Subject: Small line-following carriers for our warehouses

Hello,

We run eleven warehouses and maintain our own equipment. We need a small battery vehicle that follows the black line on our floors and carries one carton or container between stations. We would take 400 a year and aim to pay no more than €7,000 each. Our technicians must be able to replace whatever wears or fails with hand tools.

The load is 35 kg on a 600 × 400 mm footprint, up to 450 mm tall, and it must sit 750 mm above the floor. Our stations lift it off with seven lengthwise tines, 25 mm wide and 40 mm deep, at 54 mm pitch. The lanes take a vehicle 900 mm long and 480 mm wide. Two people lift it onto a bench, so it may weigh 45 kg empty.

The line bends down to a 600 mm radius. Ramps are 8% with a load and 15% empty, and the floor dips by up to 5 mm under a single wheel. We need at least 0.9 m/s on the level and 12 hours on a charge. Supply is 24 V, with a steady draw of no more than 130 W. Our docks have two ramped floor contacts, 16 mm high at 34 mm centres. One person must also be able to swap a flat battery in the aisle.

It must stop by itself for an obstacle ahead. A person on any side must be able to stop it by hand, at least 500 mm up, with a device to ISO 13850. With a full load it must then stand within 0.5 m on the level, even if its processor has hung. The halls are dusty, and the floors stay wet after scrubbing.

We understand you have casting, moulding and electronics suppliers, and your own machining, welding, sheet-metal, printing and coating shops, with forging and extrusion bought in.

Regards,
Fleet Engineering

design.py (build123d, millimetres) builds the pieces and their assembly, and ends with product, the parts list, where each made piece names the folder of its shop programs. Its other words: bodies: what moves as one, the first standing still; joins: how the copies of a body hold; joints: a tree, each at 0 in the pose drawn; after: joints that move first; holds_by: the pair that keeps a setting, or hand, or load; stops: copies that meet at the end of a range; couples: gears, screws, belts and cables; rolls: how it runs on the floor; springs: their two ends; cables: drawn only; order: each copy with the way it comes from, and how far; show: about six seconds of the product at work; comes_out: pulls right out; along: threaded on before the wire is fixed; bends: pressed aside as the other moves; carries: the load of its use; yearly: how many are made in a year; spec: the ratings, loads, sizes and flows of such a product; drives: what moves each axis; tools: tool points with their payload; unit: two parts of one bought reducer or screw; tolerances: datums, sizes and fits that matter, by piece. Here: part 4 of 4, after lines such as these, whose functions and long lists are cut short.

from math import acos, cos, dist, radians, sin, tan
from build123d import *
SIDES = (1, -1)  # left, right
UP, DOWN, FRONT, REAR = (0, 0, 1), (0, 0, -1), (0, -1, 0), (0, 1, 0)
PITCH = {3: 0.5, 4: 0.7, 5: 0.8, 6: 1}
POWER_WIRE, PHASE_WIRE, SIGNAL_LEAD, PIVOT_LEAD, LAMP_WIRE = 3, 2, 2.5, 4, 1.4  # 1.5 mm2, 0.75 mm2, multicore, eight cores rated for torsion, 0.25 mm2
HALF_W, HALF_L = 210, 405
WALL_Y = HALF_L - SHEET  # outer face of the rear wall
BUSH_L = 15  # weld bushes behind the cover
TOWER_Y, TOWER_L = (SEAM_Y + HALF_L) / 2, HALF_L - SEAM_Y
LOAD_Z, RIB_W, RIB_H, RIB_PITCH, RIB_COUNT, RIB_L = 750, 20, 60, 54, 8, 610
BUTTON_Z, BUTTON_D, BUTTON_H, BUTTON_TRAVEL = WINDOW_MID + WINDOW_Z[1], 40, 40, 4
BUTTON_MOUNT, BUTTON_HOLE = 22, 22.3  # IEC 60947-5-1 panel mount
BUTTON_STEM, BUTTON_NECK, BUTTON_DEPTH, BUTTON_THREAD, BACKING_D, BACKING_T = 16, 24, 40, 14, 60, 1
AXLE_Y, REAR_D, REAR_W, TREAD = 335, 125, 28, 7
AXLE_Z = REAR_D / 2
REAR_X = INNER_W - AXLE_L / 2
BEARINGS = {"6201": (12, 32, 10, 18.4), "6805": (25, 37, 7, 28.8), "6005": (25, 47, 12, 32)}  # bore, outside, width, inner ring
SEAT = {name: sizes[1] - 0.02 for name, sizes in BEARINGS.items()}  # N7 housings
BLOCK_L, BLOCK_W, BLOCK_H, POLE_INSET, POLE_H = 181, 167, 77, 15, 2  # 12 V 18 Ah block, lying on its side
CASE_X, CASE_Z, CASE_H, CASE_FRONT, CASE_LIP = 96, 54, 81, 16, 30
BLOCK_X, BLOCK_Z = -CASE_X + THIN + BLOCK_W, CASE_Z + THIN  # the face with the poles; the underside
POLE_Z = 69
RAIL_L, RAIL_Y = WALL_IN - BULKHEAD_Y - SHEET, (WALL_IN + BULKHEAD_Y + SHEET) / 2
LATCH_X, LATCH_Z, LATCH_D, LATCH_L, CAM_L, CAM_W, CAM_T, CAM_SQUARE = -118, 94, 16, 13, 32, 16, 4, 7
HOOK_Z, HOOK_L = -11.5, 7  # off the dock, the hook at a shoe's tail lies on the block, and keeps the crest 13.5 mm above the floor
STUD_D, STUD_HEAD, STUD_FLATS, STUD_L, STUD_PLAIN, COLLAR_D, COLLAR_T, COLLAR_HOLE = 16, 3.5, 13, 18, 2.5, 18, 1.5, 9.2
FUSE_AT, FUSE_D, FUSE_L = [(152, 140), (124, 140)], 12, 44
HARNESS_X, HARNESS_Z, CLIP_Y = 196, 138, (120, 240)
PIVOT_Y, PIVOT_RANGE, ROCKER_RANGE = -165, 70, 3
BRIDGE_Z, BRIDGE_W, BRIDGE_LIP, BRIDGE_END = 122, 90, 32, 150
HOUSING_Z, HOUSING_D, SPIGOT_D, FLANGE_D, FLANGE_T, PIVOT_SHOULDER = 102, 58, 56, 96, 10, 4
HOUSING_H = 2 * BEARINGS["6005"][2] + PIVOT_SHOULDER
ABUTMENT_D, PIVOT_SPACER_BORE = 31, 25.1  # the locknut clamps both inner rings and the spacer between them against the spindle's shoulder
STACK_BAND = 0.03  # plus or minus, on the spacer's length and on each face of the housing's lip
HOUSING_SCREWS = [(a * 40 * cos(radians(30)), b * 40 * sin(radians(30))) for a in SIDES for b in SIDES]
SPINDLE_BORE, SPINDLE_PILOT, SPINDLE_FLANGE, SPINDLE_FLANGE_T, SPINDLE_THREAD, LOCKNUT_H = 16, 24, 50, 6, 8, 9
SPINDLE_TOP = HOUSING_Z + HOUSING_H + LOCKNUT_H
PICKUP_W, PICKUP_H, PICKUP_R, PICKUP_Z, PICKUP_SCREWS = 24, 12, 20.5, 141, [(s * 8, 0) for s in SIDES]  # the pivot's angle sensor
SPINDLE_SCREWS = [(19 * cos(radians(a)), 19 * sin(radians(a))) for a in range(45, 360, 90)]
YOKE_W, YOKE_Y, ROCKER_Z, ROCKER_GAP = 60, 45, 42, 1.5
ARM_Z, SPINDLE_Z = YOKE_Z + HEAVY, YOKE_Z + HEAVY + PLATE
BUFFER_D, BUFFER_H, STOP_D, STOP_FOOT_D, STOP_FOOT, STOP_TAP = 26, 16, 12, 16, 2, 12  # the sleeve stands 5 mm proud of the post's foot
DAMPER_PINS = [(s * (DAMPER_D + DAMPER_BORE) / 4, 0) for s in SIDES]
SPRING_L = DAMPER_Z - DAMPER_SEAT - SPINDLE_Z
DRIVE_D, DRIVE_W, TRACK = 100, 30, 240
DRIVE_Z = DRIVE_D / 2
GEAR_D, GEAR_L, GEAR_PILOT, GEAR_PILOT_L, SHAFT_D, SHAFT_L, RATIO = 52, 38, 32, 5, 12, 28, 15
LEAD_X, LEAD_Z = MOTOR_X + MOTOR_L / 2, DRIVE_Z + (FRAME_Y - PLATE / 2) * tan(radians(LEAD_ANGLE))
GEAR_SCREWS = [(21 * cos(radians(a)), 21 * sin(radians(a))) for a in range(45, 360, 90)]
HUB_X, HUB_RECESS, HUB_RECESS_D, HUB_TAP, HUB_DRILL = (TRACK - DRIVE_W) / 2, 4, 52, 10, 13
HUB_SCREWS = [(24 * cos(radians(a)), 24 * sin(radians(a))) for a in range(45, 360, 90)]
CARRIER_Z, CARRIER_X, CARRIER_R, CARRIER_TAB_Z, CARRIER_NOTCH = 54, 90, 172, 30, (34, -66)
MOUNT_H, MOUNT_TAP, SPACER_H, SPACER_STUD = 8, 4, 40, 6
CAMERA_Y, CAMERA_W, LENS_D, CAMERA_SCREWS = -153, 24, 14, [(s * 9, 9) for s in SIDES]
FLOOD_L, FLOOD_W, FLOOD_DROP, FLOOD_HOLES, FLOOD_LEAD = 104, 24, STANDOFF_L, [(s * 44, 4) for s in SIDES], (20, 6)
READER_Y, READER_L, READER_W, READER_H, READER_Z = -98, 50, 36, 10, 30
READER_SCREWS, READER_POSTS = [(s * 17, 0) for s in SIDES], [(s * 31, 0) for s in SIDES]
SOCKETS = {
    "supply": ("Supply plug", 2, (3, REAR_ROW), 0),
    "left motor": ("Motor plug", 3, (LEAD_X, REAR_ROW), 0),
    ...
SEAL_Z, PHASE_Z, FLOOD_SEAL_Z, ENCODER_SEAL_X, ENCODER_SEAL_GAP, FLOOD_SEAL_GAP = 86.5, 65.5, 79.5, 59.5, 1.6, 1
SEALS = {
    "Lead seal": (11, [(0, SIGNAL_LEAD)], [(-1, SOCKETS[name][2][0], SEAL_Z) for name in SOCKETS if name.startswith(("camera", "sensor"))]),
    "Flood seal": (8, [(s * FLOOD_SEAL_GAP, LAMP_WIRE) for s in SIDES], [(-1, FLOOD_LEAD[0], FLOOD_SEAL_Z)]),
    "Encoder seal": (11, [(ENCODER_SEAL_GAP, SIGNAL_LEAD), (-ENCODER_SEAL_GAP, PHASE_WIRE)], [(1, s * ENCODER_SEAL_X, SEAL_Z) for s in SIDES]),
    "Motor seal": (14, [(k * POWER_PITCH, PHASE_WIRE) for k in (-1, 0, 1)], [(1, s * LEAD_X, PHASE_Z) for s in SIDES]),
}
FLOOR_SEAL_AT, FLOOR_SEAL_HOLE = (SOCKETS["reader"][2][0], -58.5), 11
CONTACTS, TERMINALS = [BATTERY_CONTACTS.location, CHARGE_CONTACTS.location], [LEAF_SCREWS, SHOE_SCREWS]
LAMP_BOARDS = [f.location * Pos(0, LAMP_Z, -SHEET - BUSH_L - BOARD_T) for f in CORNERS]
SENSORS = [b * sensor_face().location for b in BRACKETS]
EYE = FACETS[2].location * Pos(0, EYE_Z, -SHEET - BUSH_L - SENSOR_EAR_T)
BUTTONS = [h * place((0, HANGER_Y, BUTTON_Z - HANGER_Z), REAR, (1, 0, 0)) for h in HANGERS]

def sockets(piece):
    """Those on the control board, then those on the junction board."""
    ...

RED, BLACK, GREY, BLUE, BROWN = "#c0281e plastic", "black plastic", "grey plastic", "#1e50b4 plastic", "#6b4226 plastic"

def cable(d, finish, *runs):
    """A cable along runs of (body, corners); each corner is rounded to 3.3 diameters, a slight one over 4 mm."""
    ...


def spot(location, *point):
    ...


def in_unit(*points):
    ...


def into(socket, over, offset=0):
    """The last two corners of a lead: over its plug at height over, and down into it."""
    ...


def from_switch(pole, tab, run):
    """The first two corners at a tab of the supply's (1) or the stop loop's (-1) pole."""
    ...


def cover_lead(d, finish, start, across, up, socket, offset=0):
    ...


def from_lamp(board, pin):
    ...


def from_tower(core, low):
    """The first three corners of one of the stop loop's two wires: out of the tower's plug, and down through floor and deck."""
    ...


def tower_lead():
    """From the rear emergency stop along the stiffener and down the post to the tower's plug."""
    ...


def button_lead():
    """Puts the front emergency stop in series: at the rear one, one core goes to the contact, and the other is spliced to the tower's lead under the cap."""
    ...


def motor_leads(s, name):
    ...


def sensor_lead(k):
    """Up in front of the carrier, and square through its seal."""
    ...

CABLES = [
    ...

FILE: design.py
    cover_lead(SIGNAL_LEAD, GREY, [spot(EYE, 0, 0, 0), spot(EYE, 0, 0, -35)], 0, 1.5, "front sensor"),
    cover_lead(LAMP_WIRE, RED, from_lamp(LAMP_BOARDS[0], 1), 2.6, -0.4, "left lamp", 1), cover_lead(LAMP_WIRE, BLACK, from_lamp(LAMP_BOARDS[0], -1), 1.2, -1.6, "left lamp", -1),
    cover_lead(LAMP_WIRE, RED, from_lamp(LAMP_BOARDS[1], 1), -1.2, -1.6, "right lamp", 1), cover_lead(LAMP_WIRE, BLACK, from_lamp(LAMP_BOARDS[1], -1), -2.6, -0.4, "right lamp", -1),
    *motor_leads(1, "left"), *motor_leads(-1, "right"),
    *[sensor_lead(k) for k in range(1, 5)],
    cable(SIGNAL_LEAD, BLACK, ("drive unit", in_unit(*[(SOCKETS["camera"][2][0], CAMERA_Y, z) for z in (CARRIER_Z + CAMERA_W, SEAL_Z)]) + into("camera", SEAL_Z))),
    cable(SIGNAL_LEAD, BLACK, ("drive unit", in_unit((FLOOR_SEAL_AT[0], READER_Y + READER_W / 2, READER_Z - 5), (*FLOOR_SEAL_AT, READER_Z - 5), (*FLOOR_SEAL_AT, SEAL_Z)) + into("reader", SEAL_Z))),
    *[cable(LAMP_WIRE, colour, ("drive unit", in_unit(*[(FLOOD_LEAD[0] + s * dx, CAMERA_Y + FLOOD_LEAD[1], z) for dx, z in ((2.1, CARRIER_Z - FLOOD_DROP), (FLOOD_SEAL_GAP, FLOOD_SEAL_Z))]) + into("flood", FLOOD_SEAL_Z, s * FLOOD_SEAL_GAP)))
      for s, colour in ((-1, RED), (1, BLACK))],
    cable(LAMP_WIRE, BLUE, ("chassis", from_switch(-1, 1, 50) + from_tower(-1, HARNESS_Z)[::-1])), tower_lead(), button_lead(),
]


# ---------------------------------------------------------------- product

def copies(name, last, first=1):
    return [f"{name}-{k}" for k in range(first, last + 1)]


def of_side(k, *pieces):
    """The copies on the left (k = 1) or right (k = 2); a piece is a name, or (name, number a side)."""
    counted = [(p, 1) if isinstance(p, str) else p for p in pieces]
    return [c for name, n in counted for c in copies(name, k * n, (k - 1) * n + 1)]


def made(name, material, finish, **more):
    return {name: {"folder": name.lower().replace(" ", "_"), "material": material, "finish": finish, **more}}


def bought(what, *names, **more):
    return {name: {"bought": what, **more} for name in names}


def thread(d, points, z0, z1, male=False, pitch=None):
    return [{"male": male, "d": d, "pitch": pitch or PITCH[d], "from": [x, y, z0], "to": [x, y, z1]} for x, y in points]


def put(names, way=None, travel=30, **more):
    return {"put": [names] if isinstance(names, str) else names, **({"from": list(way), "travel": travel} if way else {}), **more}


def group(name, *steps):
    return {"group": name, "steps": list(steps)}


def joined(many, to, how):
    return [[c, to, how] for c in many]


def outward(k, sign=1):
    return (sign * SIDES[k - 1], 0, 0)


def facing(location, sign=1):
    return tuple(round(sign * v, 4) for v in Plane(location).z_dir)


STEEL, ALUMINIUM, BAR, TURNING = "mild steel S235", "aluminium 5052-H32", "aluminium 6061-T6", "free-cutting steel 11SMnPb30"
PAINT, YELLOW, ZINC, DARK = "#565d68 paint", "#f7e41c paint", "zinc steel", "black plastic"
GEARMOTOR = "brushless servo motor 24 V 60 W with 15:1 planetary gearbox, 0.18 N m holding brake and encoder"
LATCH_UNIT = "quarter-turn latch M16 with detent"
EMERGENCY_STOP = "emergency stop switch ISO 13850, 22 mm, red 40 mm mushroom button, latching, pull to release, direct-opening NC contact 24 V 2 A"
ORIGIN, BOTH = [(0, 0)], (1, 2)
CHASSIS_WELDS = [("Rear wall-1", "Tub-1"), ("Bulkhead-1", "Tub-1"), ("Pivot bridge-1", "Tub-1"),
                 *[(f"{a}-{k}", b) for k in BOTH for a, b in (("Bay rail", "Bulkhead-1"), ("Bay rail", "Rear wall-1"), ("Wheel plate", "Tub-1"), ("Wheel plate", "Rear wall-1"), ("Rod sleeve", "Rear wall-1"), ("Rod sleeve", f"Bay rail-{k}"))]]
ON_BOARD = [socket[0] for socket in SOCKETS.values()]
PLUGS = [c for piece in dict.fromkeys(ON_BOARD) for c in copies(piece, ON_BOARD.count(piece))]
JUNCTION_PLUGS = [c for piece in dict.fromkeys(ON_BOARD) for c in copies(piece, len(sockets(piece)), ON_BOARD.count(piece) + 1)]

FRONT_SEALS, REAR_SEALS = ([c for piece, (_, _, places) in SEALS.items() if places[0][0] == wall for c in copies(piece, len(places))] for wall in (-1, 1))
DAMPER = ["Damper disc-1", *copies("Damper pin", 2), *copies("Damper spring", 2)]
PACK_LUGS = copies("Ring lug", 2) + ["Ring lug-8"]
MOTOR_PARTS = ("Gearbox housing", "Motor stator", "Motor brake", "Motor encoder")


def drive_steps(k):
    """Gearmotor, quill and wheel of one side."""
    out, inward, one = outward(k), outward(k, -1), lambda *pieces: of_side(k, *pieces)
    first, second = ([f"Wheel bearing {r}-{n}" for r in ("inner", "outer")] for n in (2 * k - 1, 2 * k))
    return [
        {"put": one(*MOTOR_PARTS, "Gearbox output", "Motor rotor"), "path": [[inward[0] * (GEAR_PILOT_L + 0.5), 0, 0], [0, 0, -80]]},
        put(one("Key"), UP, 6),
        put(one("Quill"), out, 50), put(one(("Quill screw", 4)), out, 50),
        group(f"drive wheel {k}", put(one("Drive hub")), put(one("Drive tyre"), out, 40), put(first, inward), put(second, out)),
        put(f"@drive wheel {k}", out, 50), put(one("Circlip"), out),
        group(f"flange {k}", put(one("Drive flange")), put(one(("Coupling bush", 4)), out), put(one(("Coupling sleeve", 4)), out)),
        put(f"@flange {k}", out, 40), put(one(("Coupling washer", 4)), out), put(one(("Flange screw", 4)), out),
    ]


def rear_wheel_steps(k):
    """The wheel goes up into its pocket with 5 mm to spare; axle and screw follow from outside."""
    out, inward = outward(k), outward(k, -1)
    first, second = ([f"Rear bearing {r}-{n}" for r in ("inner", "outer")] for n in (2 * k - 1, 2 * k))
    return [
        group(f"rear wheel {k}", put(f"Rear hub-{k}"), put(f"Rear tyre-{k}", out, 40), put(first, inward), put(f"Axle collar-{k}", inward), put(f"Axle spacer-{k}", out), put(second, out)),
        put(f"@rear wheel {k}", path=[[2.5 * out[0], 0, 0], [0, 0, -130]]), put(f"Rear axle-{k}", out), put(f"Axle screw-{k}", out, 60),
    ]


def sensor_steps(k):
    ahead, back = facing(SENSORS[k - 1]), facing(SENSORS[k - 1], -1)
    ears = lambda name: copies(name, 2 * k, 2 * k - 1)
    return [
        group(f"sensor {k}", put(f"Sensor bracket-{k}"), put(f"Bracket nut-{k}", DOWN, 40), put(ears("Sensor nut"), back), put(f"Distance sensor-{k}", ahead), put(ears("Sensor screw"), ahead)),
        put(f"@sensor {k}", DOWN, 40), put(f"Bracket screw-{k}", UP),
    ]


def lamp_steps(k):
    out, inward = facing(LAMP_BOARDS[k - 1]), facing(LAMP_BOARDS[k - 1], -1)
    return [
        put(of_side(k, ("Lamp lens", 4)), out),
        group(f"lamp {k}", put(f"Lamp board-{k}"), put(f"Lamp plug-{k}", out)),
        put(f"@lamp {k}", inward), put(of_side(k, ("Bush screw", 2)), inward),
    ]


def contact_steps(k, block, leaf, lugs, fastened_by, slide=()):
    """slide: how far a leaf goes along its groove once it is in, to hook its tail."""
    face, back = facing(CONTACTS[k - 1]), facing(CONTACTS[k - 1], -1)
    way_in = [[30 * v for v in back], [0, 0, 130]]
    return [
        group(f"contacts {k}", put(block), put(of_side(k, ("Terminal sleeve", 2)), face), put(copies(leaf, 2), path=[*slide, [30 * v for v in face]]), put(of_side(k, ("Terminal screw", 2)), face),
              *[put([f"Ring lug-{n}" for n in layer], back) for layer in lugs], put(of_side(k, ("Terminal nut", 2)), back)),
        put(f"@contacts {k}", path=way_in), *[put(names, path=way_in) for names in fastened_by],
    ]


product = {
    "name": "Line-guided tote carrier",
    "yearly": 400,
    "pieces": {
        **{k: v for name in ("Tub", "Rear wall", "Bulkhead", "Pivot bridge", "Bay rail", "Wheel plate", "Rod sleeve") for k, v in made(name, STEEL, PAINT).items()},
        **{k: v for name in ("Deck", "Tower side", "Tower end", "Tower floor", "Top tray", "Tray stiffener", "Button bracket") for k, v in made(name, ALUMINIUM, PAINT).items()},
        **made("Front cover", ALUMINIUM, YELLOW), **made("Nose lid", "PC", "#565d68 plastic"), **made("Sensor window", "acrylic", "#f7e41c plastic"),
        **made("Comb rib", "aluminium 6063-T6", PAINT, inside="#23262b paint"), **made("Tower foot", BAR, "#1c1d20 paint"),
        **made("Rear hub", BAR, "aluminium"), **made("Rear tyre", "TPU", "#33363a rubber"),
        **made("Rear axle", TURNING, ZINC), **made("Axle collar", TURNING, ZINC), **made("Axle spacer", TURNING, ZINC),
        **made("Drive hub", BAR, "aluminium", threads=thread(4, HUB_SCREWS, DRIVE_W / 2, DRIVE_W / 2 - HUB_TAP)), **made("Drive tyre", "TPU", "#33363a rubber"),
        **made("Quill", "steel C45", "blackened steel"), **made("Drive flange", "steel C45", "blackened steel"),
        **made("Drive frame", STEEL, ZINC), **made("Yoke", STEEL, ZINC), **made("Stop arm", "structural steel S355", ZINC), **made("Spindle liner", "acetal (POM)", DARK),
        **made("Stop post", TURNING, ZINC, threads=thread(6, ORIGIN, 0, -STOP_TAP)),
        **made("Spindle", "steel C45", "blackened steel", threads=thread(5, SPINDLE_SCREWS, 0, SPINDLE_FLANGE_T) + thread(25, ORIGIN, SPINDLE_TOP - SPINDLE_Z, SPINDLE_TOP - SPINDLE_Z - SPINDLE_THREAD, True, 1.5)),
        **made("Pivot spacer", TURNING, "blackened steel"),
        **made("Pivot housing", BAR, "aluminium", threads=thread(6, HOUSING_SCREWS, BRIDGE_Z - HOUSING_Z, BRIDGE_Z - HOUSING_Z - FLANGE_T)),
        **made("Rocker pin", "stainless steel 303", "stainless steel"), **made("Rocker bush", "phosphor bronze", "bronze"),
        **made("Sensor carrier", STEEL, "#1c1d20 paint"), **made("Sensor bracket", STEEL, "#1c1d20 paint"),
        **made("Damper disc", "stainless steel 304", "stainless steel"), **made("Damper pin", "stainless steel 303", "stainless steel"), **made("Damper spring", "spring steel", "steel"),
        **made("Reader holder", "PA12", DARK), **made("Board box", "PC-ABS V0", "#3a3d42 plastic"), **made("Board lid", "acrylic", "clear"), **made("Lid gasket", "foam", "black foam"),
        **made("Control board", "FR4", "green plastic"), **made("Lamp board", "FR4", "green plastic"), **made("Flood board", "FR4", "green plastic"), **made("Junction board", "FR4", "green plastic"),
        **made("Battery case", ALUMINIUM, "aluminium"), **made("Battery face", ALUMINIUM, "aluminium"), **made("Latch cam", "stainless steel 304", "stainless steel"),
        **made("Pole spacer", "PVC", "grey plastic"), **made("End bar", "PVC", "grey plastic"), **made("Contact guard", "PA12", DARK),
        **made("Contact stud", "brass C360", "silver", threads=thread(5, ORIGIN, STUD_L, STUD_PLAIN, True)), **made("Stud collar", "acetal (POM)", DARK),
        **made("Contact block", "acetal (POM)", DARK), **made("Contact leaf", "phosphor bronze", "silver", flexible=True), **made("Terminal cover", "PA12", DARK),
        **made("Shoe block", "acetal (POM)", DARK), **made("Shoe leaf", "phosphor bronze", "silver", flexible=True),

        **bought(GEARMOTOR, "Gearbox housing", finish="steel", grams=330, threads=thread(4, GEAR_SCREWS, 0, -9)),
        **bought(GEARMOTOR, "Gearbox output", finish="steel", grams=170),
        **bought(GEARMOTOR, "Motor stator", finish="#1c1d20 paint", grams=240), **bought(GEARMOTOR, "Motor rotor", finish="steel", grams=110),
        **bought(GEARMOTOR, "Motor brake", finish="zinc steel", grams=120), **bought(GEARMOTOR, "Motor encoder", finish=DARK, grams=15),
        **bought("BEARING 6201", "Rear bearing inner", "Rear bearing outer"), **bought("BEARING 6805", "Wheel bearing inner", "Wheel bearing outer"),
        **bought("BEARING 6005", "Pivot bearing inner", "Pivot bearing outer"),
        **bought("DIN6885 A parallel key 4x4x16", "Key", finish="steel", material="steel"),
        **bought("DIN471 circlip 25x1.2", "Circlip", finish="blackened steel", material="spring steel", flexible=True),
        **bought("bearing locknut KMK5 M25x1.5 with locking screw", "Locknut", finish="steel", material="steel", threads=thread(25, ORIGIN, 0, LOCKNUT_H, pitch=1.5)),
        **bought("DIN988 shim 14 x 20 x 0.3", "Rocker shim", finish="steel", material="steel"), **bought("ISO7093 wide washer M4", "Cam washer", "Coupling washer", finish=ZINC, material="steel"),
        **bought("NBR grommet 6 x 10 for 4 mm plate, 70 Shore A", "Coupling bush", finish="black rubber", material="rubber"),
        **bought("steel spacer 4.3 x 6 x 7", "Coupling sleeve", finish=ZINC, material="steel"),
        **bought("clutch lining ring 94 x 60 x 2, friction 0.35", "Damper lining", finish="#4a4038 plastic", grams=15),
        **bought("polyurethane sleeve 12 x 26 x 16, 90 Shore A", "Buffer", finish="black rubber", material="TPU"),
        **bought("self-adhesive microcellular polyurethane pad 16 x 10 x 6", "Rocker pad", finish="#d9c27a foam", material="foam"),
        **bought("DIN6926 flanged locknut M6", "Rocker nut", finish=ZINC, material="steel", threads=thread(6, ORIGIN, 0, 8)),
        **bought("self-adhesive anti-slip rubber tape 19 x 1, friction 0.8", "Grip strip", finish="#33363a rubber", material="rubber"),
        **bought("diametric ring magnet 36 x 26 x 3, bonded ferrite", "Pivot magnet", finish="#2b2d31 plastic", grams=5),
        **bought("off-axis magnetic angle sensor, 5 V 0.1 W, output 0 to 3 V", "Pivot sensor", finish=DARK, grams=10, threads=thread(3, PICKUP_SCREWS, 0, 7)),
        **bought("bridge rectifier KBPC2502, 25 A 200 V", "Rectifier", finish="aluminium", grams=25),
        **bought("line camera module 5 V 1 W", "Camera", finish=DARK, grams=30, threads=thread(3, CAMERA_SCREWS, 0, 6)),
        **bought("time-of-flight distance sensor 1 to 130 cm, fan 27 x 8 deg, 5 V 0.2 W, output 0 to 3 V", "Distance sensor", finish=DARK, grams=4),
        **bought("RFID reader 13.56 MHz, 5 V 0.5 W", "RFID reader", finish=BLUE, grams=30, threads=thread(3, READER_SCREWS, 0, -7)),
        **bought("lead-gel battery 12 V 18 Ah, 181 x 77 x 167", "Battery block", finish="#3a3d42 plastic", grams=5200,
                 threads=[{"male": False, "d": 5, "pitch": PITCH[5], "from": [x, e * (BLOCK_L / 2 - POLE_INSET), POLE_Z - BLOCK_Z], "to": [x - 10, e * (BLOCK_L / 2 - POLE_INSET), POLE_Z - BLOCK_Z]} for e in SIDES for x in [POLE_H]]),
        **bought("battery-terminal fuse holder M5 with 25 A 32 V fuse and lead", "Pack fuse", finish="#e07b1a plastic", grams=6),
        **bought("brass spacer 5.3 x 8 x 7", "Terminal sleeve", finish="brass", material="brass"),
        **bought("ring lug M5 for 1.5 mm2", "Ring lug", finish="tin", material="copper", grams=1),
        **bought("right-angle crimp ring lug M5 for 1.5 mm2", "Angled lug", finish="tin", material="copper", grams=1),
        **bought("snap-in double-pole rocker switch 30 x 22, 24 V 20 A", "Main switch", finish=DARK, material="PA6", grams=14),
        **bought(EMERGENCY_STOP, "Emergency stop switch", finish=DARK, grams=30, threads=thread(BUTTON_MOUNT, ORIGIN, 0, -BUTTON_THREAD, True, 1)),
        **bought(EMERGENCY_STOP, "Emergency stop button", finish=RED, grams=12),
        **bought("yellow backing disc 60 x 22.3 x 1", "Button backing", finish="#f7e41c plastic", material="PC"),
        **bought("panel nut M22x1", "Button nut", finish=DARK, material="PA6-GF30", threads=thread(BUTTON_MOUNT, ORIGIN, 0, 6, pitch=1)),
        **bought("panel fuse holder 20 A with 6.3 x 32 fuse", "Fuse holder", finish=DARK, grams=12, threads=thread(FUSE_D, ORIGIN, 0, -12, True, 1)),
        **bought(LATCH_UNIT, "Latch housing", finish="chrome", grams=12, threads=thread(LATCH_D, ORIGIN, 0, -11, True, 1)),
        **bought(LATCH_UNIT, "Latch spindle", finish="chrome", grams=9, threads=thread(4, ORIGIN, -LATCH_L - CAM_T + 0.3, -LATCH_L - CAM_T + 8.5)),
        **bought("light pipe 6 mm with collar, amber", "Lamp lens", finish="#ffd98a plastic", material="PC", grams=0.6),
        **bought("weld bush M3 x 15 ISO13918, aluminium", "Weld bush", finish="aluminium", material=ALUMINIUM, threads=thread(3, ORIGIN, BUSH_L, BUSH_L - 8)),
        **bought("rubber-metal mount 8x8 M3", "Board mount", finish="black rubber", grams=1.5, threads=thread(3, ORIGIN, 0, -6, True) + thread(3, ORIGIN, MOUNT_H, MOUNT_H - MOUNT_TAP)),
        **bought("hexagon spacer M3 x 40, male and female", "Lid spacer", finish="brass", material="brass", threads=thread(3, ORIGIN, 0, -SPACER_STUD, True) + thread(3, ORIGIN, SPACER_H, SPACER_H - 8)),
        **bought("self-adhesive foam tape 18 x 6", "Spacer foam", "End pad", finish="black foam", material="foam"),
        **bought("self-adhesive spring clip 10 mm", "Plug clip", finish="white plastic", material="PA6", flexible=True),
        **bought("self-adhesive cable clip", "Cable clip", finish="white plastic", material="PA6"),
        **bought("self-adhesive glide tape 10 x 1", "Glide tape", finish="white plastic", grams=4),
        **bought("split grommet 10 x 14 for 2 mm sheet", "Bulkhead grommet", finish="black rubber", material="rubber"),
        **bought("split grommet 5 x 12 for 1.5 mm sheet", "Loop grommet", finish="black rubber", material="rubber"),
        **bought("split grommet 6 x 9 for 2 mm sheet", "Flood grommet", finish="black rubber", material="rubber"),
        **bought("split grommet 10 x 14 for 3 mm sheet", "Bridge grommet", "Lead grommet", finish="black rubber", material="rubber"),
        **bought("split strain-relief grommet 8 x 16 for 3 mm sheet", "Duct grommet", finish="black rubber", material="rubber"),
        **{k: v for name, (hole, leads, _) in SEALS.items() for k, v in bought(f"split sealing grommet {hole} for 2 mm wall, leads {' + '.join(str(d) for _, d in leads)}", name, finish="black rubber", material="rubber").items()},
        **bought("split sealing grommet 11 for 1.5 mm wall, lead 2.5", "Reader seal", finish="black rubber", material="rubber"),
        **bought("oval grommet 94 x 30 for 2 mm sheet", "Grip trim", finish="black rubber", material="rubber"),
        # Each socket is drawn with its lead's plug as one piece; only the socket is soldered
        **bought("XT30 socket with keyed plug, 2 contacts, 15 A", "Supply plug", finish="#e8b81c plastic", grams=2),
        **bought("XT30 inline socket with keyed plug, 2 contacts, 15 A", "Inline plug", finish="#e8b81c plastic", grams=3),
        **bought("M8 inline socket with keyed plug, 8 contacts, 1.5 A", "Signal plug", finish=DARK, grams=12),
        **bought("M8 inline socket with keyed plug, 3 contacts, 3 A", "Tower plug", finish=DARK, grams=12),
        **bought("Micro-Fit 3.0 socket with keyed plug, 3 contacts, 8.5 A", "Motor plug", finish=DARK, grams=3),
        **{k: v for word, n in (("Two", 2), ("Three", 3), ("Four", 4), ("Eight", 8)) for k, v in bought(f"JST PH socket with keyed plug, {n} contacts, 2 A", f"{word}-way plug", finish="white plastic", grams=n / 5).items()},
        **bought("JST PH side-entry socket with keyed plug, 2 contacts, 2 A", "Lamp plug", finish="white plastic", grams=0.4),

        # Screws in metal threads come with a locking patch, except those that carry current; it is not drawn
        **bought("ISO7380 M3x5", "Guard screw", "Board screw"), **bought("ISO7380 M3x6", "Sensor screw", "Camera screw", "Flood screw", "Junction screw"),
        **bought("ISO7380 M3x8", "Bush screw", "Reader screw", "Board lid screw", "Pivot sensor screw"),
        **bought("ISO7380 M4x6", "Bracket screw", "Face screw"), **bought("ISO7380 M4x8", "Cam screw"), **bought("ISO7380 M4x12", "Block screw"),
        **bought("ISO7380 M4x16", "Flange screw", "Terminal cover screw"), **bought("ISO7380 M4x6", "Floor screw", finish="blackened steel"),
        **bought("ISO7380 M5x8", "Pole screw"), **bought("ISO7380 M5x16", "Terminal screw", "Rectifier screw"),
        **bought("ISO7380 M5x8", "Deck screw", "Cover screw", "Tower screw", "Carrier screw", finish=ZINC), **bought("ISO7380 M5x10", "Lid screw", finish=ZINC),
        **bought("ISO7380 M6x50", "Axle screw", finish=ZINC), **bought("ISO7380 M6x30", "Foot screw", finish=ZINC),
        **bought("ISO4762 M4x16", "Quill screw"), **bought("ISO4762 M5x12", "Spindle screw"), **bought("ISO4762 M6x12", "Housing screw", "Stop screw"), **bought("ISO4762 M6x20", "Rocker screw"),
        **bought("TAPPING 3.9x13", "Holder screw"), **bought("STANDOFF M3x8", "Flood standoff", "Junction standoff"), **bought("STANDOFF M3x6", "Guard standoff"),
        **bought("CLINCH M3", "Sensor nut", "Mount nut"), **bought("CLINCH M4", "Bracket nut", "Block nut", "Face nut", "Floor nut"),
        **bought("CLINCH M5", "Deck nut", "Lid nut", "Cover nut", "Tower nut", "Carrier nut", "Rectifier nut"), **bought("CLINCH M6", "Foot nut", "Axle nut"),
        **bought("ISO7040 M5", "Terminal nut", "Stud nut"), **bought("ISO4032 M5", "Collar nut", finish="brass"),
        **bought("ISO4035 M12x1", "Fuse nut"), **bought("ISO4035 M16x1", "Latch nut"),
        **bought("blind rivet ISO15977 4x8", "Post rivet", "Rib rivet", "Tray rivet", finish=PAINT, material=ALUMINIUM, set=True),
        **bought("blind rivet ISO15977 4x10", "Stiffener rivet", finish=PAINT, material=ALUMINIUM, set=True),
        **bought("blind rivet ISO15977 4x16", "Bracket rivet", finish=PAINT, material=ALUMINIUM, set=True),
    },
    "bodies": {
        "chassis": ["Tub-1"],
        "swivel": ["Spindle-1", "Spindle liner-1", "Pivot magnet-1", "Locknut-1", "Pivot spacer-1", "Stop arm-1", "Yoke-1", *copies("Spindle screw", 4), *copies("Pivot bearing inner", 2), *copies("Rocker bush", 2), *DAMPER],
        "drive unit": ["Drive frame-1", "Duct grommet-1", "Sensor carrier-1", "Camera-1", "Flood board-1", "Flood grommet-1", "Reader holder-1", "RFID reader-1", "Control board-1", *PLUGS,
                       "Board box-1", "Board lid-1", "Lid gasket-1", "Reader seal-1", *FRONT_SEALS, *REAR_SEALS, *copies("Mount nut", 8),
                       *[c for k in BOTH for c in of_side(k, *MOTOR_PARTS, "Lead grommet", "Rocker shim", "Rocker pin", "Rocker screw", "Rocker nut", "Quill", ("Quill screw", 4), ("Wheel bearing inner", 2), "Circlip",
                                                          "Camera screw", "Flood standoff", "Flood screw", "Reader screw", "Holder screw", ("Sensor screw", 4), ("Sensor nut", 4))],
                       *[c for name in ("Carrier screw", "Carrier nut", "Sensor bracket", "Bracket screw", "Bracket nut", "Distance sensor", "Board mount", "Board screw", "Lid spacer", "Board lid screw", "Rocker pad") for c in copies(name, 4)]],
        **{f"{side} wheel": of_side(k, "Drive hub", "Drive tyre", ("Wheel bearing outer", 2), "Drive flange", "Gearbox output", "Key",
                                    *[(name, 4) for name in ("Coupling bush", "Coupling sleeve", "Coupling washer", "Flange screw")]) for k, side in ((1, "left"), (2, "right"))},
        "left rotor": ["Motor rotor-1"], "right rotor": ["Motor rotor-2"],
        **{f"{side} rear wheel": of_side(k, "Rear hub", "Rear tyre", ("Rear bearing outer", 2)) for k, side in ((1, "left"), (2, "right"))},
        "battery": ["Battery case-1", "Battery face-1", "Grip trim-1", "Pole spacer-1", "Spacer foam-1", "Pack fuse-1", "Contact guard-1", "Inline plug-2", "Plug clip-3", *PACK_LUGS,
                    *[c for name in ("Battery block", "Contact stud", "Collar nut", "Angled lug", "Stud nut", "End bar", "End pad") for c in copies(name, 2)],
                    *[c for name in ("Face screw", "Face nut", "Pole screw", "Stud collar", "Guard standoff", "Guard screw") for c in copies(name, 4)]],
        "latch": ["Latch spindle-1", "Latch cam-1", "Cam washer-1", "Cam screw-1"],
        "emergency stop": ["Emergency stop button-1"], "front emergency stop": ["Emergency stop button-2"],
    },
    "joins": [
        *[[a, b, "weld"] for a, b in CHASSIS_WELDS],  # stitched MAG fillets
        *joined(copies("Weld bush", 6), "Front cover-1", "weld"),  # capacitor-discharge stud welds
        *joined(copies("Deck nut", 6) + copies("Block nut", 4, 3) + ["Rectifier nut-1"], "Tub-1", "press"), *joined(copies("Block nut", 2), "Bulkhead-1", "press"),
        *joined(copies("Lid nut", 5) + copies("Cover nut", 4), "Front cover-1", "press"), *joined(copies("Lamp lens", 8), "Front cover-1", "glue"),
        *joined(copies("Lid nut", 8, 6) + copies("Junction standoff", 2), "Pivot bridge-1", "press"),
        *joined(copies("Foot nut", 2), "Deck-1", "press"), *joined(copies("Foot nut", 4, 3), "Rear wall-1", "press"),
        *joined(copies("Tower nut", 4) + copies("Floor nut", 8), "Tower floor-1", "press"), *joined(copies("Tower nut", 8, 5), "Top tray-1", "press"),
        *joined(copies("Carrier nut", 4), "Drive frame-1", "press"), *joined(copies("Face nut", 4), "Battery face-1", "press"),
        *joined(copies("Mount nut", 8) + copies("Flood standoff", 2), "Sensor carrier-1", "press"), *joined(copies("Rocker bush", 2), "Yoke-1", "press"),
        *[j for k in range(1, 5) for j in joined([f"Bracket nut-{k}", *copies("Sensor nut", 2 * k, 2 * k - 1)], f"Sensor bracket-{k}", "press")],
        *joined(copies("Guard standoff", 4), "Battery case-1", "press"), *[[f"Axle nut-{k}", f"Wheel plate-{k}", "press"] for k in BOTH],
        *joined(copies("Pivot bearing outer", 2), "Pivot housing-1", "press"), ["Spindle liner-1", "Spindle-1", "press"], ["Pivot magnet-1", "Locknut-1", "glue"],
        *[[f"Axle collar-{k}", f"Rear bearing inner-{2 * k - 1}", "press"] for k in BOTH],
        *[[f"Grip strip-{k}", f"Comb rib-{k}", "glue"] for k in range(1, RIB_COUNT + 1)],
        *joined(copies("Rocker pad", 4), "Drive frame-1", "glue"), *joined(copies("End bar", 2), "Battery face-1", "glue"), *[[f"End pad-{k}", f"End bar-{k}", "glue"] for k in BOTH],
        *joined(copies("Plug clip", 2), "Pivot bridge-1", "glue"), ["Plug clip-3", "Battery case-1", "glue"], ["Plug clip-4", "Tower floor-1", "glue"],
        ["Cable clip-3", "Tray stiffener-4", "glue"], *joined(copies("Cable clip", 6, 4), "Tower end-2", "glue"), *joined(copies("Cable clip", 8, 7), "Top tray-1", "glue"),
        *[[pair, f"Plug clip-{k}", "clamp"] for k, pair in enumerate(("Inline plug-1", "Signal plug-1", "Inline plug-2", "Tower plug-1"), 1)],
        *[j for k in BOTH for j in (
            *joined(of_side(k, ("Rear bearing outer", 2)), f"Rear hub-{k}", "press"), *joined(of_side(k, ("Wheel bearing outer", 2)), f"Drive hub-{k}", "press"),
            [f"Rear tyre-{k}", f"Rear hub-{k}", "overmould"], [f"Drive tyre-{k}", f"Drive hub-{k}", "overmould"],
            [f"Glide tape-{k}", f"Bay rail-{k}", "glue"], [f"Cable clip-{k}", "Tub-1", "glue"], [f"Lamp plug-{k}", f"Lamp board-{k}", "solder"])],
        *joined(PLUGS, "Control board-1", "solder"), *joined(JUNCTION_PLUGS, "Junction board-1", "solder"),
        *joined(copies("Damper pin", 2), "Damper disc-1", "press"), ["Damper lining-1", "Pivot housing-1", "glue"], ["Lid gasket-1", "Board lid-1", "glue"],
        ["Sensor window-1", "Front cover-1", "glue"], ["Pole spacer-1", "Battery case-1", "glue"], ["Spacer foam-1", "Pole spacer-1", "glue"], ["Main switch-1", "Rear wall-1", "snap"],
    ],
    "joints": [
        {"name": "pivot", "type": "hinge", "on": "chassis", "moves": "swivel", "at": [0, PIVOT_Y, HOUSING_Z + HOUSING_H / 2], "axis": UP, "range": [-PIVOT_RANGE, PIVOT_RANGE], "holds_by": ["Damper lining-1", "Damper disc-1"]},  # steered by the two wheels
        {"name": "rocker", "type": "hinge", "on": "swivel", "moves": "drive unit", "at": [0, PIVOT_Y, ROCKER_Z], "axis": REAR, "range": [-ROCKER_RANGE, ROCKER_RANGE], "holds_by": "load"},  # both tyres rest on the floor
        *[j for s, side in zip(SIDES, ("left", "right")) for j in (
            {"name": f"{side} wheel", "type": "hinge", "on": "drive unit", "moves": f"{side} wheel", "at": [s * TRACK / 2, PIVOT_Y, DRIVE_Z], "axis": [1, 0, 0]},
            {"name": f"{side} rotor", "type": "hinge", "on": "drive unit", "moves": f"{side} rotor", "at": [s * LEAD_X, PIVOT_Y, DRIVE_Z], "axis": [1, 0, 0]},
            {"name": f"{side} rear wheel", "type": "hinge", "on": "chassis", "moves": f"{side} rear wheel", "at": [s * REAR_X, AXLE_Y, AXLE_Z], "axis": [1, 0, 0]})],
        {"name": "battery", "type": "slide", "on": "chassis", "moves": "battery", "at": [0, RAIL_Y, LATCH_Z], "axis": REAR, "range": [0, HALF_L - CASE_FRONT], "comes_out": True, "after": {"latch": 90}},
        {"name": "latch", "type": "hinge", "on": "chassis", "moves": "latch", "at": [LATCH_X, WALL_Y - 5, LATCH_Z], "axis": FRONT, "range": [0, 90], "holds_by": ["Latch housing-1", "Latch spindle-1"]},
        *[{"name": name, "type": "slide", "on": "chassis", "moves": name, "at": spot(BUTTONS[k - 1], 0, 0, BUTTON_NECK), "axis": way, "range": [0, BUTTON_TRAVEL], "holds_by": [f"Emergency stop switch-{k}", f"Emergency stop button-{k}"]}
          for k, name, way in ((1, "emergency stop", FRONT), (2, "front emergency stop", REAR))],
    ],
    "stops": [
        {"joint": "pivot", "at": -PIVOT_RANGE, "between": ["Stop arm-1", "Buffer-1"]}, {"joint": "pivot", "at": PIVOT_RANGE, "between": ["Stop arm-1", "Buffer-2"]},
        *[{"joint": "rocker", "at": s * ROCKER_RANGE, "between": ["Drive frame-1", "Yoke-1"]} for s in SIDES],
        {"joint": "battery", "at": 0, "between": ["Battery face-1", "Rear wall-1"]},
        *[{"joint": "latch", "at": at, "between": ["Latch spindle-1", "Latch housing-1"]} for at in (0, 90)],
        *[{"joint": name, "at": at, "between": [f"Emergency stop button-{k}", f"Emergency stop switch-{k}"]} for k, name in ((1, "emergency stop"), (2, "front emergency stop")) for at in (0, BUTTON_TRAVEL)],
    ],
    # The gearbox's two planetary stages are inside the bought unit
    "couples": [{"follows": f"{side} rotor", "drive": f"{side} wheel", "ratio": RATIO, "between": [f"Motor rotor-{k}", f"Gearbox output-{k}"], "unit": True} for k, side in ((1, "left"), (2, "right"))],
    # 0.19 N m at 3,000 rpm, through 15:1 at 85%; twice that briefly. 200 rpm on the 100 mm tyre is 1.05 m/s
    "drives": [{"joint": f"{side} wheel", "by": [f"Motor stator-{k}", f"Motor rotor-{k}"], "rated": 2.4, "peak": 4.8, "speed": 1200, "brake": True} for k, side in ((1, "left"), (2, "right"))],
    "rolls": {"along": FRONT, "wheels": [["left wheel", "Drive tyre-1"], ["right wheel", "Drive tyre-2"], ["left rear wheel", "Rear tyre-1"], ["right rear wheel", "Rear tyre-2"]]},
    "bends": [[f"Contact leaf-{k}", f"Contact stud-{3 - k}"] for k in BOTH] + [[pad, "Stop arm-1"] for pad in copies("Rocker pad", 4)],
    "springs": [{"copy": f"Damper spring-{k}", "from": ["swivel", [x, PIVOT_Y, SPINDLE_Z]], "to": ["swivel", [x, PIVOT_Y, SPINDLE_Z + SPRING_L]]} for k, (x, _) in enumerate(DAMPER_PINS, 1)],
    "tools": [{"on": "Top tray-1", "at": [0, TOWER_Y, LOAD_Z], "payload_kg": 35}],
    "carries": [{"on": copies("Comb rib", RIB_COUNT), "newtons": 345}],
    "tolerances": {  # the spacer matches the lip between the outer rings
        "Pivot spacer": {"datums": [[ABUTMENT_D / 2 - 1, 0, 0], [PIVOT_SPACER_BORE / 2, 0, PIVOT_SHOULDER / 2]], "features": [{"at": [ABUTMENT_D / 2 - 1, 0, PIVOT_SHOULDER], "place": STACK_BAND}]},
        "Pivot housing": {"datums": [[FLANGE_D / 2 - 5, 0, BRIDGE_Z - HOUSING_Z], [SEAT["6005"] / 2, 0, BEARINGS["6005"][2] / 2]],
                          "features": [{"at": [SEAT["6005"] / 2 - 1, 0, (HOUSING_H + s * PIVOT_SHOULDER) / 2], "place": STACK_BAND} for s in SIDES]},
    },
    "cables": CABLES,
    "order": [
        # Tyres are moulded onto their hubs, and plugs soldered to their boards, before these steps put them on
        # The chassis is welded, then coated, then gets its nuts
        put("Tub-1"), put("Pivot bridge-1", REAR, 650), put("Bulkhead-1", REAR, 420), put(copies("Wheel plate", 2), REAR, 150),
        put(copies("Bay rail", 2), REAR, 420), put("Rear wall-1", REAR, 40), put(copies("Rod sleeve", 2), DOWN, 80),
        *[put(of_side(k, ("Deck nut", 3)), path=[[0, 0, -4], [-30 * SIDES[k - 1], 0, 0], [0, 0, 40]]) for k in BOTH],
        put(copies("Lid nut", 8, 6) + copies("Foot nut", 4, 3) + copies("Block nut", 4, 3) + copies("Junction standoff", 2) + ["Rectifier nut-1"], DOWN, 12), put(copies("Block nut", 2), REAR),
        *[put(f"Axle nut-{k}", outward(k, -1), 12) for k in BOTH],
        # What the chassis carries
        put(copies("Glide tape", 2), UP, 20), put(copies("Cable clip", 2), outward(2)),
        *[step for k in BOTH for step in (group(f"stop {k}", put(f"Stop post-{k}"), put(f"Buffer-{k}", UP)), put(f"@stop {k}", DOWN, 110))], put(copies("Stop screw", 2), UP, 50),
        put("Bulkhead grommet-1", REAR), put("Bridge grommet-1", REAR), put("Bridge grommet-2", FRONT),
        group("junction", put("Junction board-1"), put(JUNCTION_PLUGS, UP)), put("@junction", UP, 40), put(copies("Junction screw", 2), UP, 40),
        put(copies("Plug clip", 2), UP, 40), put("Pivot sensor-1", UP), put(copies("Pivot sensor screw", 2), FRONT), put("Rectifier-1", UP, 140), put("Rectifier screw-1", UP, 140),
        put(["Main switch-1", *copies("Fuse holder", 2)], REAR, 60), put(copies("Fuse nut", 2), FRONT, 50),
        *contact_steps(1, "Contact block-1", "Contact leaf", [(3, 4), (5,)], ["Terminal cover-1", copies("Terminal cover screw", 2)]),
        *contact_steps(2, "Shoe block-1", "Shoe leaf", [(6, 7)], [copies("Block screw", 2)], [[0, 1 - HOOK_L, 0]]),
        *rear_wheel_steps(1), *rear_wheel_steps(2),

        # The drive unit, built and tested on the bench with its leads, which end above the spindle in the two inline plugs
        group("drive unit",
              put("Drive frame-1"), put(copies("Carrier nut", 4), REAR, 20), put(copies("Lead grommet", 2), FRONT), *drive_steps(1), *drive_steps(2),
              group("swivel", put("Yoke-1"), put("Rocker bush-1", FRONT), put("Rocker bush-2", REAR), put("Stop arm-1", UP), put("Spindle-1", UP), put(copies("Spindle screw", 4), DOWN, 70),
                    put(copies("Damper spring", 2), UP), group("damper", put("Damper disc-1"), put(copies("Damper pin", 2), DOWN)), put("@damper", UP, 60),
                    group("housing", put("Pivot housing-1"), put(["Pivot bearing inner-1", "Pivot bearing outer-1"], DOWN), put("Pivot spacer-1", UP), put(["Pivot bearing inner-2", "Pivot bearing outer-2"], UP), put("Damper lining-1", DOWN)),
                    put("@housing", UP, 50), put("Locknut-1", UP), put("Spindle liner-1", UP, 60), put("Pivot magnet-1", UP)),  # the locknut loads the damper's springs on its way down, and is tightened to 30 N m and locked
              put(copies("Rocker pad", 4), UP), put("@swivel", UP, 80), put(copies("Rocker shim", 2), DOWN), put("Rocker pin-1", REAR), put("Rocker pin-2", FRONT), put("Rocker screw-1", REAR), put("Rocker screw-2", FRONT),
              put("Rocker nut-1", path=[[0, -9, 0], [0, 0, -40]]), put("Rocker nut-2", path=[[0, 9, 0], [0, 0, -40]]), put("Duct grommet-1", FRONT),
              group("carrier", put("Sensor carrier-1"), put(copies("Mount nut", 8), DOWN), put([*copies("Flood standoff", 2), "Flood grommet-1"], UP),
                    put("Board box-1", UP), put(copies("Board mount", 4) + copies("Lid spacer", 4), UP, 50)),
              put("@carrier", FRONT, 40), put(copies("Carrier screw", 4), FRONT, 140),
              put("Camera-1", UP), put(copies("Camera screw", 2), DOWN),
              group("reader", put("Reader holder-1"), put("RFID reader-1", DOWN), put(copies("Reader screw", 2), UP)), put("@reader", DOWN), put(copies("Holder screw", 2), UP),
              *[step for k in (2, 3) for step in sensor_steps(k)], put("Flood board-1", path=[[0, 0, -6], [0, 5, 0], [0, 0, -40]]), put(copies("Flood screw", 2), DOWN),
              *[step for k in (1, 4) for step in sensor_steps(k)],  # the outer sensors would bar the flood board's way
              put(FRONT_SEALS, REAR, 15), put(REAR_SEALS, FRONT, 15), put("Reader seal-1", UP, 50),
              group("board", put("Control board-1"), put(PLUGS, UP)), put("@board", path=[[0, 0, 8], [0, 3, 0], [0, 0, 60]]), put(copies("Board screw", 4), UP, 40),
              group("lid", put("Board lid-1"), put("Lid gasket-1", DOWN)), put("@lid", path=[[0, 0, 3], [0, -120, 0]]), put(copies("Board lid screw", 4), UP)),
        put("@drive unit", DOWN, 150), put(copies("Housing screw", 4), UP, 50), put(["Inline plug-1", "Signal plug-1"], UP, 40),
        # Studs and blocks each get their leads on the bench, and meet at the plug in the case's open end
        group("pack", put("Battery case-1"), put(copies("Guard standoff", 4), REAR, 12), put(["Stud collar-1", "Stud collar-3"], FRONT), put(["Stud collar-2", "Stud collar-4"], REAR),
              put(copies("Contact stud", 2), FRONT), put(copies("Collar nut", 2), REAR), put(copies("Angled lug", 2), REAR), put(copies("Stud nut", 2), REAR),
              put("Contact guard-1", FRONT), put(copies("Guard screw", 4), FRONT), put("Plug clip-3", outward(2)),
              group("blocks", put("Battery block-1"), put("Battery block-2", REAR), put(["Pack fuse-1", *PACK_LUGS], outward(1)), put(copies("Pole screw", 4), outward(1))),
              put("Pole spacer-1", outward(2), 40), put("Spacer foam-1", outward(2), 40), put("@blocks", REAR, 400), put("Inline plug-2", path=[[-20, 0, 0], [0, 30, 0]]),
              group("face", put("Battery face-1"), put(copies("Face nut", 2), DOWN, 12), put(copies("Face nut", 4, 3), UP, 12), put("Grip trim-1", REAR), put(copies("End bar", 2), FRONT, 40), put(copies("End pad", 2), FRONT)),
              put("@face", REAR, 40), put(copies("Face screw", 2), UP), put(copies("Face screw", 4, 3), DOWN)),
        put("@pack", REAR, 400),
        put("Latch cam-1", path=[[-40, 0, 0], [0, -40, 0], [0, 0, 100]]), put("Latch nut-1", path=[[-30, 0, 0], [0, -40, 0], [0, 0, 100]]),
        put(["Latch housing-1", "Latch spindle-1"], REAR), put("Cam washer-1", FRONT), put("Cam screw-1", FRONT),
        # Cover and lids
        group("cover", put("Front cover-1"), *[put(of_side(k, ("Weld bush", 2)), facing(LAMP_BOARDS[k - 1], -1)) for k in BOTH], put(copies("Weld bush", 6, 5), REAR),
              put(copies("Lid nut", 5), DOWN, 12), put(copies("Cover nut", 4), FRONT), put("Sensor window-1", FRONT), *lamp_steps(1), *lamp_steps(2),
              put("Distance sensor-5", REAR), put(copies("Bush screw", 6, 5), REAR)),
        put("@cover", FRONT, 200), put(copies("Cover screw", 4), REAR, 20),
        group("deck", put("Deck-1"), put(copies("Foot nut", 2), DOWN)), put(["@deck", "Nose lid-1"], UP), put(copies("Deck screw", 6) + copies("Lid screw", 8), UP), put("Loop grommet-1", UP),
        # The tower; the stop loop's half of the tower plug is passed up through deck and floor as they go on
        put(copies("Tower foot", 4), UP),
        group("tower floor", put("Tower floor-1"), *[put(of_side(k, ("Tower nut", 2), ("Floor nut", 4)), outward(k, -1)) for k in BOTH]),
        put("@tower floor", UP), put(copies("Foot screw", 4), UP, 50), put(["Loop grommet-2", "Plug clip-4"], UP), put("Tower plug-1", UP),
        group("tower", put("Tower side-1"), put(copies("Tower end", 2), outward(2)), put("Tower side-2", outward(2)), *[put(of_side(k, ("Post rivet", 6)), outward(k)) for k in BOTH], put(copies("Cable clip", 6, 4), FRONT),
              group("comb", put("Top tray-1"), *[put(copies("Tower nut", 4 + 2 * k, 3 + 2 * k), outward(k, -1)) for k in BOTH],
                    put(copies("Comb rib", RIB_COUNT), UP), put(copies("Tray stiffener", 4), DOWN, 40), put(copies("Rib rivet", 16) + copies("Stiffener rivet", 12), DOWN, 40),
                    put([*copies("Button bracket", 2), "Cable clip-3", *copies("Cable clip", 8, 7)], DOWN, 40), put(copies("Bracket rivet", 4), DOWN, 110), put(copies("Grip strip", RIB_COUNT), UP)),
              put("@comb", UP, 110), *[put(copies("Tower screw", 4 + 2 * k, 3 + 2 * k) + of_side(k, ("Tray rivet", 4)), outward(k)) for k in BOTH],
              group("button", put(["Emergency stop switch-1", "Emergency stop button-1"]), put("Button backing-1", FRONT, 50)), put("@button", REAR, 90), put("Button nut-1", FRONT, 50),
              group("front button", put(["Emergency stop switch-2", "Emergency stop button-2"]), put("Button backing-2", REAR, 50)), put("@front button", FRONT, 90), put("Button nut-2", REAR, 50)),
        put("@tower", UP, 60), *[put(of_side(k, ("Tower screw", 2), ("Floor screw", 4)), outward(k)) for k in BOTH],
    ],
    "show": [
        {"light": True, "seconds": 0.2},
        {"move": {"roll": 500}, "seconds": 1.2},
        {"move": {"roll": 650, "pivot": 57}, "seconds": 0.8},
        {"move": {"roll": 850, "pivot": -57}, "seconds": 1.2},
        {"move": {"roll": 1250, "pivot": 0}, "seconds": 1},
        {"move": {"latch": 90}, "seconds": 0.4}, {"move": {"battery": 260}, "seconds": 0.8},
        {"move": {"battery": 0}, "seconds": 0.7}, {"move": {"latch": 0}, "seconds": 0.3},
    ],
    "spec": {
        "size": [2 * HALF_L, 2 * HALF_W, LOAD_Z],
        "grams": 35000,
        "volts": 24, "watts": 130, "run_hours": 12,
    },
}
